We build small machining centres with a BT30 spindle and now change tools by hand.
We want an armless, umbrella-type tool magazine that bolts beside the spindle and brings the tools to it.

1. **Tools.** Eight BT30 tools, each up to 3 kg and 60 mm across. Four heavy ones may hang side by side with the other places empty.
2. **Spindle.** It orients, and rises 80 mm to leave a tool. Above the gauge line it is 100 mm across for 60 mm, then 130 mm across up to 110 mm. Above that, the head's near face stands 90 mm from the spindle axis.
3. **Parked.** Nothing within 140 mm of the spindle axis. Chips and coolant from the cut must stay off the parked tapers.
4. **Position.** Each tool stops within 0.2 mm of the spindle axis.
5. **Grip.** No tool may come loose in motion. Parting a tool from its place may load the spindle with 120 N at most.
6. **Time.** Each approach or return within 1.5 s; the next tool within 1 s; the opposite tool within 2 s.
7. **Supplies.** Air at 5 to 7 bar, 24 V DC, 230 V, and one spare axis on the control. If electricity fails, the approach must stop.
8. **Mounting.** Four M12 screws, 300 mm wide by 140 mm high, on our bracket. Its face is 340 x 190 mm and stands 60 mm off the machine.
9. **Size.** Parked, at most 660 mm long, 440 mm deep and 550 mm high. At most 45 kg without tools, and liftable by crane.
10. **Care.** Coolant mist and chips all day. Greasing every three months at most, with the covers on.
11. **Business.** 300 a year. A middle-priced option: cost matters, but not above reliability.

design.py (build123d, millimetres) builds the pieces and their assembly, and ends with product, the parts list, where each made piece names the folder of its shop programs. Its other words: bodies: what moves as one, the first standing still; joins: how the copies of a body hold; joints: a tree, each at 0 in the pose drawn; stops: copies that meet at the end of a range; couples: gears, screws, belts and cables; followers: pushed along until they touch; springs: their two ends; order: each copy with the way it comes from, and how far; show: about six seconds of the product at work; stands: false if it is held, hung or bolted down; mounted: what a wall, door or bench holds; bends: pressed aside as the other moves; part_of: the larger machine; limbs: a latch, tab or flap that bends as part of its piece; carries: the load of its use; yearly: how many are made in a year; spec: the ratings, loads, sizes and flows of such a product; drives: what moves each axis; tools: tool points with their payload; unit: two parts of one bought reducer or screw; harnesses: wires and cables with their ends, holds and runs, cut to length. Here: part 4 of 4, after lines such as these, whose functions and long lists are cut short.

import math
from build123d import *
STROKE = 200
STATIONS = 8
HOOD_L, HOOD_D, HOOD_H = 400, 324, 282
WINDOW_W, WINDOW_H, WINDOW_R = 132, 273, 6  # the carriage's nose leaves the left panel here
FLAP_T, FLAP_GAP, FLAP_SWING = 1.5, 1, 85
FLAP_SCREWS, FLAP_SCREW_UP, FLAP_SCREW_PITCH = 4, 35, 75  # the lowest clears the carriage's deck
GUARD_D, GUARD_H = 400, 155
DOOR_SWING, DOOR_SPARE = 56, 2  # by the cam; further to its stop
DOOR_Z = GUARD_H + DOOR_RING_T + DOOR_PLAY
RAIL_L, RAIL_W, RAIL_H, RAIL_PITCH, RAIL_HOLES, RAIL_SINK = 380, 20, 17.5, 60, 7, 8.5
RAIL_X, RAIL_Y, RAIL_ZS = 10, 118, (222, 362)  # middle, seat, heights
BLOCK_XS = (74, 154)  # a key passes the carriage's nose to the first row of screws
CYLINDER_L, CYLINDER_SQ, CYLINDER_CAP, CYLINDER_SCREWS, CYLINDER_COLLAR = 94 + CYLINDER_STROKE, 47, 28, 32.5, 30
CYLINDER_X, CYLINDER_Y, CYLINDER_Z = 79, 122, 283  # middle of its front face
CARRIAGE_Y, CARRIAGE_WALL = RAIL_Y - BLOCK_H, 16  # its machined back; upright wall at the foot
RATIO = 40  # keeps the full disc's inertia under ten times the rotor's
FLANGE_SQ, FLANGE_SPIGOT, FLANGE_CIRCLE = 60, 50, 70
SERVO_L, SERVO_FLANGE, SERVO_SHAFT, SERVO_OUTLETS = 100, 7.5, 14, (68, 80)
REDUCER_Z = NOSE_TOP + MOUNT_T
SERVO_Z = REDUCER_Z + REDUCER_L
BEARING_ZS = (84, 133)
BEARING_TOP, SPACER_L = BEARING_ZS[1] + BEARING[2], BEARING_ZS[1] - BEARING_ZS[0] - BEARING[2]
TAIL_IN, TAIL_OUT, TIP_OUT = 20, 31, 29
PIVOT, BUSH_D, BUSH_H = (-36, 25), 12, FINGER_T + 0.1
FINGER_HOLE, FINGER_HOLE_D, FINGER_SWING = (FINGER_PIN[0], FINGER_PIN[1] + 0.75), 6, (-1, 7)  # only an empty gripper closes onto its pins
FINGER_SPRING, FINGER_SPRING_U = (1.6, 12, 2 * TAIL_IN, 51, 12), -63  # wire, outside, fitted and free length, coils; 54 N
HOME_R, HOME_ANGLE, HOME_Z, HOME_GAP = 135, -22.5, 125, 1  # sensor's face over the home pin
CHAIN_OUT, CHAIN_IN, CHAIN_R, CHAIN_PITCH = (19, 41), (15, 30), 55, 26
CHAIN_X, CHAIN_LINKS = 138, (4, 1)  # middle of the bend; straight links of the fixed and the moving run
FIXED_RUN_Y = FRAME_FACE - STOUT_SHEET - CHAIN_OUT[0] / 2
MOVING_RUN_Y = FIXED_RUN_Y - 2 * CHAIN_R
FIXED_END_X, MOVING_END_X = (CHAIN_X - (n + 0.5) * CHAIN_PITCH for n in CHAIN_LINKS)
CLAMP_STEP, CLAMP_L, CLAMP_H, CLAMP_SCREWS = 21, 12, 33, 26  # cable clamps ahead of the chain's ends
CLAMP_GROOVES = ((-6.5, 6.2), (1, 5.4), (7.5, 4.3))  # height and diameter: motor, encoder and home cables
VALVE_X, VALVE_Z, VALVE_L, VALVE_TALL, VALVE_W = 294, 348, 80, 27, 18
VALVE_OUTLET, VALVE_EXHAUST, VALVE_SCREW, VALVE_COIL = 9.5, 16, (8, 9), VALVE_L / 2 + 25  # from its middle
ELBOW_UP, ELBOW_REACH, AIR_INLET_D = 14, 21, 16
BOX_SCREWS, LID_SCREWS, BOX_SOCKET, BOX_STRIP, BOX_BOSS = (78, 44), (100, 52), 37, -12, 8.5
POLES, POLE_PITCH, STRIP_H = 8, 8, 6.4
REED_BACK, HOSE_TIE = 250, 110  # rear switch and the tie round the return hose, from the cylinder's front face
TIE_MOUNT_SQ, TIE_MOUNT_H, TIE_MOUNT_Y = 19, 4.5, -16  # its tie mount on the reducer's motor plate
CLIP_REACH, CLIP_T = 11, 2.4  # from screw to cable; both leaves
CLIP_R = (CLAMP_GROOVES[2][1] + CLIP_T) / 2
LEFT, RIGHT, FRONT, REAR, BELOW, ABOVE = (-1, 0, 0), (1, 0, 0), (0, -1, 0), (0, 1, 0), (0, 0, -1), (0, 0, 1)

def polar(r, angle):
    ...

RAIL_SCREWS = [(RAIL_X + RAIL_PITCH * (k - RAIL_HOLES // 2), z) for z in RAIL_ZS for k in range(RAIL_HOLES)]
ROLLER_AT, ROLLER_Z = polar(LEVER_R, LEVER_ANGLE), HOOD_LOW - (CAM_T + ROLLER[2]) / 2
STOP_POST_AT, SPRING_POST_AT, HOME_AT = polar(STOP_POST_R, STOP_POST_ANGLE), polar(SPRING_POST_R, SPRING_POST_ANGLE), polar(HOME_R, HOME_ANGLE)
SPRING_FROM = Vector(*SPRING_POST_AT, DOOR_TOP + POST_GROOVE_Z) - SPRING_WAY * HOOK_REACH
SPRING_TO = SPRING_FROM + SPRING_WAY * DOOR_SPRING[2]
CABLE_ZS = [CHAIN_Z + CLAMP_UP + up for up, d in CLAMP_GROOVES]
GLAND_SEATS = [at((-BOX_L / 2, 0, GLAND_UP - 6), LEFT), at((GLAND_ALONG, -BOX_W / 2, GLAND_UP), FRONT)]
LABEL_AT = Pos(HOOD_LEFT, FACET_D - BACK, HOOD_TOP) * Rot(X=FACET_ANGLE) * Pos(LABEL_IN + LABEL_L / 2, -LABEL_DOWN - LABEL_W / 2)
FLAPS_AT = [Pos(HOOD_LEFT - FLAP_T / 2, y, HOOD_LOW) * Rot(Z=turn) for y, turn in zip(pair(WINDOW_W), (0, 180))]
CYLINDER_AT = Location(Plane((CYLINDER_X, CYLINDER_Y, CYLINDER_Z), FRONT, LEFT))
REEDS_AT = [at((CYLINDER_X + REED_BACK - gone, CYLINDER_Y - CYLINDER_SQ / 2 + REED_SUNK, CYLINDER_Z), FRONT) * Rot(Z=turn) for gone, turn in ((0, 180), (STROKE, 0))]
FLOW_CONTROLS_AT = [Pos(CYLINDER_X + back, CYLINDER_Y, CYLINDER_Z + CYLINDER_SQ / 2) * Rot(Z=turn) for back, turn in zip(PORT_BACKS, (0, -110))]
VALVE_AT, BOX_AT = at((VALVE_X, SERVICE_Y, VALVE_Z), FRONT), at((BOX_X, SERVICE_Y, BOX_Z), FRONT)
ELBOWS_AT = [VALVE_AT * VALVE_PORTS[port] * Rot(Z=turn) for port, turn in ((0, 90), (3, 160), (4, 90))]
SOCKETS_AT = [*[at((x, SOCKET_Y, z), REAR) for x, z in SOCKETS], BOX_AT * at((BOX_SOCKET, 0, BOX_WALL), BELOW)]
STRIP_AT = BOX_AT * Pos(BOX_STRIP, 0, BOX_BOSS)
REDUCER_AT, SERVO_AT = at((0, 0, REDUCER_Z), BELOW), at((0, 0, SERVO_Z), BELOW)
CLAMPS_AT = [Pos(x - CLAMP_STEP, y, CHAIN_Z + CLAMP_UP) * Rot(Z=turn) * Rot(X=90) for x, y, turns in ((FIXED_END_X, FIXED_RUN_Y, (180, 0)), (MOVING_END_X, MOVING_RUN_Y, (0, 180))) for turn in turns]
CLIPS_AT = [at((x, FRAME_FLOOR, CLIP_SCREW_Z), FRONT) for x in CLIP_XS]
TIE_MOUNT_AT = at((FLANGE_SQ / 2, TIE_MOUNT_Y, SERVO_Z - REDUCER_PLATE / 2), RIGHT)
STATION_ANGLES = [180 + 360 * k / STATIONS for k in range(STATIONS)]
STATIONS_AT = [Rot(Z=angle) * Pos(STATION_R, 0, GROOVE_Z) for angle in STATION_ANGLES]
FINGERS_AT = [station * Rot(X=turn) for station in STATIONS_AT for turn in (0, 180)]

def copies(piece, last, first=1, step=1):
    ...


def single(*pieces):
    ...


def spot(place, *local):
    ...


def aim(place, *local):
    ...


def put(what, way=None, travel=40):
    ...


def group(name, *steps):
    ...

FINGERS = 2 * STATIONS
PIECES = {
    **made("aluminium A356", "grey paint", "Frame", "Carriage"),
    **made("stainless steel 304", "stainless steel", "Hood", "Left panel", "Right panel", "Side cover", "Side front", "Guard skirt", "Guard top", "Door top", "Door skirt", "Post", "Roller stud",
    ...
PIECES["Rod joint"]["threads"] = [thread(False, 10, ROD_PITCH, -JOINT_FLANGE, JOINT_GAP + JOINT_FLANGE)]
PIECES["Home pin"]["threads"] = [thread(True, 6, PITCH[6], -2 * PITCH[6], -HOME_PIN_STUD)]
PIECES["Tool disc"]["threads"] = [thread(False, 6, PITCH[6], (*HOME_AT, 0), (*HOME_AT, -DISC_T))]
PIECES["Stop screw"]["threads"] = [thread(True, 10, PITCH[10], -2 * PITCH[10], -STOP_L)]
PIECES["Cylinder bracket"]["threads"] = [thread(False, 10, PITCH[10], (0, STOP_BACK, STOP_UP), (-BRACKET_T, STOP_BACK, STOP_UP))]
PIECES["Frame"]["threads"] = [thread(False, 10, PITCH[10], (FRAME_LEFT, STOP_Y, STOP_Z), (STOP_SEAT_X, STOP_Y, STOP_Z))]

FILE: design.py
BODIES = {
    "frame": ["Frame-1"],
    "carriage": [*single("Carriage", "Drive lug", "Cylinder rod", "Rod joint", "Rod nut", "Reducer housing", "Servo housing", "Motor shield", "Bearing housing", "Bearing cap", "Guard skirt",
                         "Guard top", "Outer spacer", "Door spring", "Home sensor", "Chain carrier", "Reducer flange", "Reducer plug", "Nose plug", "Spring anchor", "Tie mount"),
                 *copies("Rail block", 4), *copies("Block screw", 16), *copies("Lug screw", 4), *copies("Reducer screw", 4), *copies("Servo screw", 4), *copies("Shield screw", 4),
                 *copies("Housing screw", 4), *copies("Bearing outer ring", 2), *copies("Cap screw", 6), *copies("Guard screw", 4), "Post-1", *copies("Door ring", 2),
                 *copies("Flange screw", 4), *copies("Sensor nut", 2), *copies("Carrier screw", 2), "Chain end-2",
                 *[name for piece in ("Long nipple", "Angled nipple", "Lug dowel", "Guard pin") for name in copies(piece, 2)],
                 *[name for piece in ("Chain screw", "Chain nut", "Cable clamp", "Clamp screw", "Clamp nut") for name in copies(piece, 4, 3)]],
    "disc": [*single("Tool disc", "Disc shaft", "Coupling", "Reducer shaft", "Bearing spacer", "Bearing locknut", "Hub key", "Hub", "Hub locknut", "Hub dowel", "Station ring", "Home pin"),
             *copies("Bearing inner ring", 2), *copies("Disc washer", 6), *copies("Disc screw", 6), *copies("Ring screw", 4), *copies("Finger spring", STATIONS), *copies("Orientation key", STATIONS),
             *[name for piece in ("Pivot bush", "Finger pin", "Pivot washer", "Pivot screw") for name in copies(piece, FINGERS)]],
    "rotor": single("Servo shaft", "Reducer input"),
    "door": [*single("Door top", "Door skirt", "Roller stud", "Roller inner ring", "Roller clip"), "Post-2"],
    "roller": ["Roller outer ring-1"],
    **{f"finger {k + 1}": [f"Finger-{k + 1}"] for k in range(FINGERS)},
    **{f"tool {k + 1}": [f"Tool holder-{k + 1}"] for k in range(STATIONS)},
}

JOINTS = [
    {"name": "slide", "type": "slide", "on": "frame", "moves": "carriage", "at": [BLOCK_XS[0], RAIL_Y - RAIL_H / 2, RAIL_ZS[0]], "axis": LEFT, "range": [0, STROKE]},
    {"name": "index", "type": "hinge", "on": "carriage", "moves": "disc", "at": [0, 0, BEARING_ZS[0]], "axis": ABOVE},
    {"name": "servo", "type": "hinge", "on": "carriage", "moves": "rotor", "at": [0, 0, SERVO_Z], "axis": ABOVE},
    {"name": "door", "type": "hinge", "on": "carriage", "moves": "door", "at": [0, 0, DOOR_Z], "axis": BELOW, "range": [0, DOOR_SWING + DOOR_SPARE]},
    {"name": "roller", "type": "hinge", "on": "door", "moves": "roller", "at": [*ROLLER_AT, ROLLER_Z], "axis": ABOVE},
    *[{"name": f"finger {k + 1}", "type": "hinge", "on": "disc", "moves": f"finger {k + 1}", "at": spot(place, *PIVOT, 0), "axis": aim(place, *ABOVE), "range": list(FINGER_SWING)}
      for k, place in enumerate(FINGERS_AT)],
    # A holder that the spindle has clamped leaves its gripper radially, at the change position.
    *[{"name": f"tool {k + 1}", "type": "slide", "on": "disc", "moves": f"tool {k + 1}", "at": spot(place, 0, 0, 0), "axis": [*polar(1, STATION_ANGLES[k]), 0], "range": [0, STROKE],
       "comes_out": True, "after": {"slide": STROKE, "index": -360 * k / STATIONS}} for k, place in enumerate(STATIONS_AT)],
]

ORDER = [
    put("Frame-1"), put("Door cam-1", BELOW), put(copies("Cam screw", 3), BELOW),
    put(["Rail-1", *copies("Rail block", 2)], FRONT), put(["Rail-2", *copies("Rail block", 4, 3)], FRONT),
    *[put([*copies(piece, 4), *copies(piece, 11, 8)], FRONT) for piece in ("Rail screw", "Rail cap")],
    *[{**put([*copies(piece, 7, 5), *copies(piece, 14, 12)], FRONT), "aside": {name: [-STROKE, 0, 0] for name in copies("Rail block", 4)}} for piece in ("Rail screw", "Rail cap")],
    put(copies("Long nipple", 2), LEFT), put(copies("Angled nipple", 2), RIGHT),  # the angled ones turn just past the rails' ends
    group("forward stop", put("Stop screw-2"), put("Buffer-2", RIGHT), put("Stop nut-2", LEFT)), {"put": ["@forward stop"], "path": [[30, 0, 0], [0, -80, 0]]},
    group("cylinder", put(single("Cylinder body", "Cylinder rod")), *[put(name, ABOVE) for name in copies("Flow control", 2)], put(copies("Reed switch", 2), FRONT),
          put("Cylinder bracket-1", LEFT, 70), put(copies("Cylinder screw", 4), LEFT), put("Rod nut-1", LEFT), put("Rod joint-1", LEFT),
          group("back stop", put("Stop screw-1"), put("Buffer-1", LEFT), put("Stop nut-1", RIGHT)), put("@back stop", LEFT)),
    put("@cylinder", FRONT, 100), put(copies("Bracket screw", 2), REAR),
    put(copies("Cable clip", 2), FRONT, 60), put(copies("Clip screw", 2), FRONT, 60),
    group("carriage", put("Carriage-1"), put(copies("Lug dowel", 2), REAR), put("Drive lug-1", REAR), put(copies("Lug screw", 4), FRONT),
          group("reducer", put(single("Reducer housing", "Reducer shaft", "Reducer input")), put("Reducer flange-1", BELOW, 50), put(copies("Reducer screw", 4), BELOW), put("Coupling-1", BELOW)),
          put("@reducer", ABOVE, 100), put(copies("Flange screw", 4), ABOVE, 160),
          put(single("Servo housing", "Servo shaft"), ABOVE, 60), put(copies("Servo screw", 4), ABOVE, 130), put("Reducer plug-1", LEFT), put("Tie mount-1", RIGHT)),
    put("@carriage", FRONT, 100), put(copies("Block screw", 16), FRONT, 160),  # tightened with the ledge held down on both lower blocks
    group("carrier", put("Chain carrier-1"), put([*copies("Chain nut", 4, 3), *copies("Clamp nut", 4, 3)], FRONT)),
    put("@carrier", ABOVE), put(copies("Carrier screw", 2), ABOVE),
    group("tray", put("Chain tray-1"), put([*copies("Chain nut", 2), *copies("Clamp nut", 2)], REAR), put(single("Drag chain", "Chain end"), ABOVE, 80), put(copies("Chain screw", 2), FRONT)),
    put("@tray", RIGHT, 400), put(copies("Tray screw", 3), FRONT),
    put("Chain end-2", ABOVE, 60), put(copies("Chain screw", 4, 3), REAR),
    group("services", put("Service plate-1"),
          group("terminal box", put("Terminal box-1"), put(single("Terminal strip", "Terminals"), FRONT, 60), put(copies("Strip screw", 2), FRONT, 60),
                put("Small gland-1", LEFT), {"put": ["Small gland nut-1"], "path": [[6, 0, 0], [0, -60, 0]]},
                put("Large gland-1", BELOW), {"put": ["Large gland nut-1"], "path": [[0, 0, 8], [0, -60, 0]]}),
          group("valve", put(["Valve body-1", *copies("Valve coil", 2)]), put("Elbow-1", ABOVE), put(copies("Silencer", 2), ABOVE), put("Elbow-2", BELOW), put("Elbow-3", BELOW)),
          put("@valve", FRONT, 80), put(copies("Valve screw", 2), FRONT), put(copies("Valve nut", 2), REAR),
          put("@terminal box", FRONT, 80), put(copies("Box washer", 4), FRONT, 60), put(copies("Box screw", 4), FRONT, 60), put(copies("Box nut", 4), REAR),
          put("Signal socket-1", FRONT, 80), put("Socket nut-3", REAR)),
    put("@services", RIGHT, 250), put(copies("Plate screw", 4), REAR),
    group("bearing unit",  # built on the bench, where the housing's journal centres rings and door before the spring is hooked on
          group("shaft", put("Disc shaft-1"), put(single("Bearing inner ring", "Bearing outer ring"), ABOVE, 120), put(single("Bearing spacer", "Outer spacer"), ABOVE, 120),
                put(["Bearing inner ring-2", "Bearing outer ring-2"], ABOVE, 80), put("Bearing locknut-1", ABOVE, 60)),
          put("Bearing housing-1"), put(copies("Guard pin", 2), BELOW, 100), put("@shaft", BELOW, 120), put("Bearing cap-1", BELOW, 80), put(copies("Cap screw", 6), BELOW),
          group("door", put("Door top-1"), put("Door skirt-1", LEFT), put(["Roller stud-1", "Post-2"], ABOVE), put(single("Roller inner ring", "Roller outer ring"), ABOVE), put("Roller clip-1", LEFT)),
          put("Door ring-2", BELOW, 160), put("@door", BELOW, 160), put("Door ring-1", BELOW, 160),
          group("guard", put("Guard top-1"), put("Guard skirt-1", BELOW), put(single("Post", "Spring anchor"), ABOVE),
                put("Home sensor-1", ABOVE), put("Sensor nut-1", ABOVE), put("Sensor nut-2", BELOW, 170)),
          put("@guard", BELOW, 180), put(copies("Guard screw", 4), BELOW, 180), put("Door spring-1", ABOVE)),
    put("@bearing unit", BELOW, 80), put(copies("Housing screw", 4), BELOW, 180), put("Nose plug-1", FRONT),  # the coupling's lower screw is tightened through the plug's hole
    put(single("Motor socket", "Encoder socket"), FRONT, 70), put(copies("Socket nut", 2), REAR),
    *[put(name, REAR) for name in (*copies("Earth washer", 2), *single("Earth lock washer", "Earth screw"))],
    put("Cable clamp-1", FRONT), put("Cable clamp-3", REAR), put("Cable clamp-2", FRONT), put("Cable clamp-4", REAR),
    put(copies("Clamp screw", 2), FRONT), put(copies("Clamp screw", 4, 3), REAR),
    {"put": ["Hub key-1"], "path": [[10, 0, 0], [0, 0, -80]]},
    group("hub", put("Hub-1"), put("Hub dowel-1", BELOW)), put("@hub", BELOW, 80), put("Hub locknut-1", BELOW, 50),
    group("disc", put("Tool disc-1"), put("Station ring-1", BELOW), put(copies("Ring screw", 4), BELOW), put("Home pin-1", ABOVE),
          put(copies("Pivot bush", FINGERS), ABOVE), put(copies("Tool holder", STATIONS), BELOW, 120),
          *[{**put(name, ABOVE, 100), "turn": {"at": spot(place, *PIVOT, 0), "axis": aim(place, *ABOVE), "angle": 15}} for name, place in zip(copies("Finger", FINGERS), FINGERS_AT)],
          *[put(copies(piece, count), ABOVE, 100)
            for piece, count in (("Finger pin", FINGERS), ("Finger spring", STATIONS), ("Orientation key", STATIONS), ("Pivot washer", FINGERS), ("Pivot screw", FINGERS))]),
    put("@disc", BELOW, 150), put(copies("Disc washer", 6), BELOW, 80), put(copies("Disc screw", 6), BELOW, 80),
    put("Box lid-1", FRONT), put(copies("Lid screw", 4), FRONT),
    put("Motor shield-1", LEFT, 100), put(copies("Shield screw", 2), FRONT), put(copies("Shield screw", 4, 3), REAR, 20),
    group("hood", put("Hood-1"), group("left panel", put("Left panel-1"), put("Window lintel-1", RIGHT), put(copies("Flap nut", 2 * FLAP_SCREWS), RIGHT)), put("@left panel", LEFT), put("Right panel-1", RIGHT),
          group("side cover", put("Side cover-1"), put("Side front-1", FRONT)), put("@side cover", RIGHT),
          put(copies("Chip flap", 2), LEFT), put(copies("Flap bar", 2), LEFT), put(copies("Flap screw", 2 * FLAP_SCREWS), LEFT)),
    put("@hood", FRONT, 400), put(copies("Hood screw", 3), LEFT), put(copies("Hood shim", 2), REAR), put(copies("Hood screw", 5, 4), RIGHT),
    put(copies("Port plug", 2), LEFT), put("Lifting bracket-1", ABOVE), put(copies("Lifting screw", 2), ABOVE), put("Lifting eye-1", ABOVE), put("Label-1", aim(LABEL_AT, *ABOVE)),
]


def end(copy, by, place, point, out, **more):
    """An end of a harness, at a point of the unit that stands at place."""
    return {"on": copy, "by": by, "at": spot(place, *point), "out": aim(place, *out), **more}


def terminals(nets, side):
    """Ferrules in the strip: side 1 is the socket's, -1 the field's."""
    pins = {net: (POLE_PITCH * (NETS.index(net) - (POLES - 1) / 2), 6.5 * side, 3.4) for net in nets}
    middle = [sum(values) / len(nets) for values in zip(*pins.values())]
    return end("Terminals-1", "ferrule", STRIP_AT, middle, (0, side, 0), pins={net: spot(STRIP_AT, *point) for net, point in pins.items()})


def chain_holds(z):
    return {name: {"by": clamp, "at": [x - CLAMP_STEP, y, z], "along": RIGHT}
            for name, clamp, x, y in (("fixed", "Cable clamp-1", FIXED_END_X, FIXED_RUN_Y), ("moving", "Cable clamp-3", MOVING_END_X, MOVING_RUN_Y))}


def servo_cable(name, k, plug, coding, kind, cores, lengths):
    return {"name": name, "after": "Cable clamp-3",
            "ends": {"socket": end("Frame-1", plug, SOCKETS_AT[k], (0, 0, -3), BELOW, drawn=f"{name} socket-1", keyed=coding),
                     "servo": end("Servo housing-1", "mould", SERVO_AT, (FLANGE_SQ / 2 + 9, 0, -SERVO_OUTLETS[k]), RIGHT)},  # the servo maker's own plug, which comes off
            "holds": chain_holds(CABLE_ZS[k]),
            "runs": [["socket", lengths[0], "fixed"], {"via": ["fixed", CHAIN_CABLE_L, "moving"], "chain": True}, ["moving", lengths[1], "servo"]],
            "cables": [{"kind": kind, "d": CLAMP_GROOVES[k][1], "from": "socket", "to": "servo",
                        "cores": [[net, str(pin), str(pin), colour, amps] for pin, (net, colour, amps) in enumerate(cores, 1)]}]}


def field_cable(name, source, kind, d, cores, stripped, runs, holds=None):
    """From a sensor or coil through a gland to the strip; cores are net, pin, colour and amps."""
    size = kind.split()[0].split("x")[1]
    return {"name": name, "after": "Cable clamp-3",
            "ends": {"unit": source, "jacket": {"by": "strip", **stripped}, "strip": terminals([core[0] for core in cores], -1)},  # the three +24V cores share one ferrule
            "holds": holds or {}, "runs": runs,
            "cables": [{"kind": kind, "d": d, "from": "unit", "to": "jacket", "cores": [[net, pin, pin, colour, amps] for net, pin, colour, amps in cores]}],
            "wires": [[net, f"jacket.{pin}", f"strip.{net}", f"{size} mm2 {colour}", amps] for net, pin, colour, amps in cores]}


def in_gland(k, x=0, y=0):
    return {"at": spot(BOX_AT * GLAND_SEATS[k], x, y, -9), "along": aim(BOX_AT * GLAND_SEATS[k], *BELOW)}


def under_gland(along, down, forward):
    return spot(BOX_AT * GLAND_SEATS[1], along, forward, down)


def reed_cable(net, k, run, tail, holds=None):
    return field_cable(net.title(), end(f"Reed switch-{k + 1}", "lead", REEDS_AT[k], (13, 0, 3.5), RIGHT), "2x0.14 cable", 2.6, [("+24V", "1", "brown", 0.01), (net, "2", "blue", 0.01)],
                       in_gland(1, -2.3, 2.3 - 4.6 * k), [["unit", *run, under_gland(-2, 37, 4), "jacket", tail, "strip"]], holds)


def coil_cable(net, k, tail):
    side = 1 - 2 * k
    return field_cable(net.title(), end(f"Valve coil-{k + 1}", "lead", VALVE_AT, (side * VALVE_COIL, 0, VALVE_W + 31), ABOVE), "2x0.25 cable", 3.8,
                       [(net, "1", "brown", 0.13), ("COMMON", "2", "blue", 0.13)], in_gland(1, 2.3, 2.3 * side),
                       [["unit", 148, under_gland(36 * side, 45, 42), under_gland(4 * side, 45, 12), "jacket", tail, "strip"]])


def hose(name, k, *run, **holds):
    mouth = (ELBOW_REACH, 0, ELBOW_UP)
    return {"name": name, "after": "Plate screw-1",
            "ends": {"valve": end(f"Elbow-{k + 2}", "fitting", ELBOWS_AT[k + 1], mouth, RIGHT), "cylinder": end(f"Flow control-{k + 1}", "fitting", FLOW_CONTROLS_AT[k], mouth, RIGHT)},
            "holds": holds, "runs": [["valve", *run, "cylinder"]], "cables": [{"kind": "PU hose 6x4", "d": 6, "from": "valve", "to": "cylinder"}]}


# Supplies, all from the host's cabinet, where the amplifier, the fuses, the door interlock and the emergency stop are:
#   amplifier, 3 x 230 V, 2.8 A, with overload trip -> motor socket -> Motor cable -> servo
#   amplifier, 5 V, 0.2 A, and its serial line -> encoder socket -> Encoder cable -> encoder
#   amplifier's trip input <- encoder socket, pins 7 and 8 <- Encoder cable <- thermal protector in the servo's winding
#   protective earth -> Motor cable -> servo and reducer -> the flange's screws and masked faces -> carriage; bonding lead -> earth screw -> frame and covers
#   control, 24 V DC, fused 1 A -> signal socket -> Signal leads -> terminal strip, and from there
#     input HOME <- Home cable <- proximity switch; inputs BACK and FORWARD <- their cables <- reed switches
#     outputs RETURN and ADVANCE, 0.13 A each -> their cables -> valve coils; interlock and emergency stop cut both, the spool centres, and the shut-in air stops and holds the slide
#   air, 6 bar, from the host's filter, lockable dump valve, soft-start valve and pressure switch -> rear elbow -> valve -> Return and Advance hoses -> flow controls -> cylinder
NETS = ("HOME", "+24V", "0V", "BACK", "FORWARD", "RETURN", "COMMON", "ADVANCE")
LEAD_COLOURS = ("white", "brown", "green", "yellow", "grey", "pink", "blue", "red")
CHAIN_CABLE_L = round(math.pi * CHAIN_R + 2 * CHAIN_X - FIXED_END_X - MOVING_END_X + 2 * CLAMP_STEP)

HARNESSES = [
    servo_cable("Motor", 0, "M12 power 4", "S-coded", "4x0.5 screened robot cable", [("U", "brown", 2.8), ("V", "black", 2.8), ("W", "grey", 2.8), ("PE", "green-yellow", 0)], (100, 39.4)),
    servo_cable("Encoder", 1, "M12 8", "X-coded", "8x0.14 screened robot cable",
                [("+5V", "brown", 0.2), ("GND", "white", 0.2), ("DATA+", "green", 0.02), ("DATA-", "yellow", 0.02), ("BAT+", "pink", 0.01), ("BAT-", "grey", 0.01),
                 ("THERMAL1", "blue", 0.01), ("THERMAL2", "red", 0.01)], (129, 39.2)),
    field_cable("Home", end("Home sensor-1", "M12 4", Pos(*HOME_AT, HOME_Z), (0, 0, 60), ABOVE), "3x0.25 robot cable", CLAMP_GROOVES[2][1],
                [("+24V", "1", "brown", 0.02), ("0V", "3", "blue", 0.02), ("HOME", "4", "black", 0.01)], in_gland(0),
                [["unit", 150, "tie", 130, spot(CLAMPS_AT[2], -35, -15, 18), "moving"],
                 {"via": ["moving", CHAIN_CABLE_L, "fixed"], "chain": True},
                 ["fixed", 110, spot(CLAMPS_AT[0], 27, 8, 20), "clip 1", 111, "clip 2", 89, "jacket", 50, spot(STRIP_AT, -23, -10, 22), spot(STRIP_AT, -20, -20, 10), "strip"]],
                {**chain_holds(CABLE_ZS[2]), "tie": {"tie": "Tie mount-1", "at": spot(TIE_MOUNT_AT, 0, 0, TIE_MOUNT_H + CLAMP_GROOVES[2][1] / 2), "along": ABOVE},
                 **{f"clip {k}": {"by": f"Cable clip-{k}", "at": spot(place, 0, CLIP_REACH, CLIP_R), "along": aim(place, *RIGHT)} for k, place in enumerate(CLIPS_AT, 1)}}),
    reed_cable("BACK", 0, [150, spot(REEDS_AT[0], 34, -3, 8), under_gland(-10, 72, 42)], 60),
    reed_cable("FORWARD", 1, [93, "tie", 150, under_gland(-29, 72, 39)], 50, {"tie": {"tie": "Cylinder body-1", "at": spot(REEDS_AT[1], 105, 0, 3.5), "along": RIGHT}}),
    coil_cable("RETURN", 0, 33), coil_cable("ADVANCE", 1, 24),
    hose("Return hose", 0, 82, "tie", 80, tie={"tie": "Cylinder body-1", "at": spot(CYLINDER_AT, -8, CYLINDER_SQ / 2 + 2, -HOSE_TIE), "along": RIGHT}), hose("Advance hose", 1, 97),
    {"name": "Signal", "after": "Socket nut-3",
     "ends": {"socket": end("Signal socket-1", "lead", SOCKETS_AT[2], (0, 0, -3), BELOW), "strip": terminals(NETS, 1)},
     "runs": [["socket", 105, spot(BOX_AT, BOX_SOCKET - 15, -4, 30), spot(STRIP_AT, 4, 0, 27), spot(STRIP_AT, -3, 19, 17), "strip"]],
     "wires": [[net, f"socket.{pin}", f"strip.{net}", f"0.25 mm2 {colour}", 0.2] for pin, (net, colour) in enumerate(zip(NETS, LEAD_COLOURS), 1)]},
]

product = {
    "name": "Umbrella tool magazine, 8 x BT30",
    "yearly": 300,
    "part_of": "vertical machining centre",
    "stands": False,
    "mounted": ["Frame-1"],
    "pieces": PIECES,
    "bodies": BODIES,

    "joins": [
        # TIG: corner seams of the covers, plug welds of the posts
        *[[*single(*sheets), "weld"] for sheets in (("Hood", "Left panel"), ("Hood", "Right panel"), ("Side cover", "Side front"), ("Side cover", "Hood"), ("Side cover", "Right panel"),
                                                    ("Side front", "Right panel"), ("Guard top", "Guard skirt"), ("Door top", "Door skirt"), ("Door top", "Roller stud"), ("Guard top", "Post"),
                                                    ("Guard top", "Spring anchor"), ("Left panel", "Window lintel"))],
        ["Door top-1", "Post-2", "weld"],
        ["Label-1", "Hood-1", "glue"], ["Tie mount-1", "Reducer housing-1", "glue"],
        *[[f"Buffer-{k}", f"Stop screw-{k}", "glue"] for k in (1, 2)],
        *[[pin, "Tool disc-1", "press"] for pin in copies("Finger pin", FINGERS)],
        *[[name, sheet, "press"] for piece in ("Chain nut", "Clamp nut") for name, sheet in zip(copies(piece, 4), single("Chain tray", "Chain tray", "Chain carrier", "Chain carrier"))],
        *[[name, "Left panel-1", "press"] for name in copies("Flap nut", 2 * FLAP_SCREWS)],
        *[[f"Rail cap-{k + 1}", f"Rail-{k // RAIL_HOLES + 1}", "press"] for k in range(len(RAIL_SCREWS))],
        *[[pin, "Bearing housing-1", "press"] for pin in copies("Guard pin", 2)],
        ["Reducer plug-1", "Reducer housing-1", "press"], ["Nose plug-1", "Carriage-1", "press"],
        *[[plug, "Left panel-1", "snap"] for plug in copies("Port plug", 2)],
        *[[ring, "Disc shaft-1", "press"] for ring in copies("Bearing inner ring", 2)],
        ["Coupling-1", "Disc shaft-1", "clamp"], ["Coupling-1", "Reducer shaft-1", "clamp"], ["Reducer input-1", "Servo shaft-1", "clamp"],
        *[[switch, "Cylinder body-1", "clamp"] for switch in copies("Reed switch", 2)],
    ],
    "joints": JOINTS,
    "stops": [
        {"joint": "slide", "at": 0, "between": ["Drive lug-1", "Stop screw-1"]},
        {"joint": "slide", "at": STROKE, "between": ["Drive lug-1", "Stop screw-2"]},
    ],
    "couples": [{"follows": "servo", "drive": "index", "ratio": RATIO, "between": ["Reducer input-1", "Reducer shaft-1"], "unit": True}],
    "limbs": [{"name": f"flap {k}", "of": f"Chip flap-{k}", "box": [[-FLAP_T, 0, 0], [FLAP_T, WINDOW_W / 2, HOOD_H]], "at": spot(place, 0, 0, WINDOW_H / 2), "axis": axis, "range": [0, FLAP_SWING]}
              for k, (place, axis) in enumerate(zip(FLAPS_AT, (ABOVE, BELOW)), 1)],
    "followers": [
        *[{"joint": f"flap {k}", "between": [f"flap {k}", "Motor shield-1"], "toward": -1} for k in (1, 2)],
        {"joint": "door", "between": ["Roller outer ring-1", "Door cam-1"], "toward": -1},
        *[{"joint": f"finger {k + 1}", "between": [f"Finger-{k + 1}", f"Tool holder-{k // 2 + 1}"], "toward": -1} for k in range(FINGERS)],
    ],
    "bends": [[buffer, "Drive lug-1"] for buffer in copies("Buffer", 2)],
    "springs": [
        {"copy": "Door spring-1", "from": ["door", list(SPRING_FROM)], "to": ["carriage", list(SPRING_TO)]},
        *[{"copy": f"Finger spring-{k + 1}", "from": [f"finger {2 * k + 2}", spot(place, FINGER_SPRING_U, -TAIL_IN, 0)], "to": [f"finger {2 * k + 1}", spot(place, FINGER_SPRING_U, TAIL_IN, 0)]}
          for k, place in enumerate(STATIONS_AT)],
    ],
    "drives": [
        {"joint": "slide", "by": single("Cylinder body", "Cylinder rod"), "rated": 415, "peak": 483, "speed": 250, "brake": False},  # back and out, at 6 bar
        {"joint": "index", "by": single("Servo housing", "Servo shaft"), "rated": 30, "peak": 45, "speed": 180, "brake": False},  # the geared motor would give 48; the amplifier keeps it to the coupling's ratings
    ],
    "tools": [{"on": "Tool disc-1", "at": spot(place, 0, 0, 0), "payload_kg": 3} for place in STATIONS_AT],
    "carries": [{"on": copies("Tool holder", STATIONS), "newtons": 235}],
    "harnesses": HARNESSES,
    "order": ORDER,
    "show": [
        {"move": {"slide": STROKE}, "seconds": 1},
        {"move": {"index": -135}, "seconds": 1.5},
        {"move": {"slide": 0, "tool 4": STROKE}, "seconds": 1},
        {"move": {"slide": STROKE, "tool 4": 0}, "seconds": 1},
        {"move": {"index": -360}, "seconds": 1.5},
        {"move": {"slide": 0}, "seconds": 1},
    ],
    "spec": {
        "grams": 43800,
        "size": [591, 400, 512],
        "volts": 230,
        "watts": 400,
        "mates": [
            ["Tool holder-1", "BT30 holder"],
            ["Frame-1", "rail bed 20", [RAIL_X, RAIL_Y, RAIL_ZS[0]], FRONT],
            ["Carriage-1", "square block 20 table", [BLOCK_XS[0], CARRIAGE_Y, RAIL_ZS[1]], REAR],
            ["Reducer flange-1", "planetary 60 mount", [0, 0, REDUCER_Z], ABOVE],
            ["Cylinder bracket-1", "ISO mounting 32", [CYLINDER_X, CYLINDER_Y, CYLINDER_Z], RIGHT],
            ["Disc shaft-1", "shaft seat 6006", [0, 0, BEARING_ZS[0]], ABOVE],
            ["Bearing housing-1", "housing seat 6006", [0, 0, BEARING_TOP], BELOW],
            ["Hub-1", "keyed hub 25"],
            ["Guard top-1", "sensor bracket M12", [*HOME_AT, GUARD_H], ABOVE],
            ["Elbow-1", "push-in 6"],
            ["Signal socket-1", "M12 male"],
        ],
        "work": [
            {"drive": "slide", "by": "fluid", "out": "slide", "travel": STROKE, "newtons": 250, "rated": 415},  # speeding up, wipers, door and gripper together
            {"drive": "index", "by": "motor", "out": "index", "travel": 360, "newtons": 10000, "rated": 30000},  # a full disc, one station in half a second
        ],
        "loads": [
            {"on": "Tool holder-1", "newtons": 30, "way": BELOW, "at": spot(STATIONS_AT[0], 0, 0, 0)},
            {"joint": "slide", "newtons": 483},
            {"joint": "index", "newton_metres": 30},
            {"in": "Cylinder body-1", "bar": 7},
        ],
        "flows": [  # through the valve to the return hose, and from each hose to its side of the piston
            {"of": "air", "bar": 6, "in": spot(ELBOWS_AT[0], ELBOW_REACH - 2, 0, ELBOW_UP), "out": spot(ELBOWS_AT[1], ELBOW_REACH - 2, 0, ELBOW_UP), "bore": 3},
            {"of": "air", "bar": 6, "in": spot(FLOW_CONTROLS_AT[0], ELBOW_REACH - 2, 0, ELBOW_UP), "out": spot(CYLINDER_AT, 0, 11.5, -CYLINDER_CAP), "bore": 3},
            {"of": "air", "bar": 6, "in": spot(FLOW_CONTROLS_AT[1], ELBOW_REACH - 2, 0, ELBOW_UP), "out": spot(CYLINDER_AT, 0, 11.5, CYLINDER_CAP - CYLINDER_L - 1), "bore": 3},
        ],
    },
}
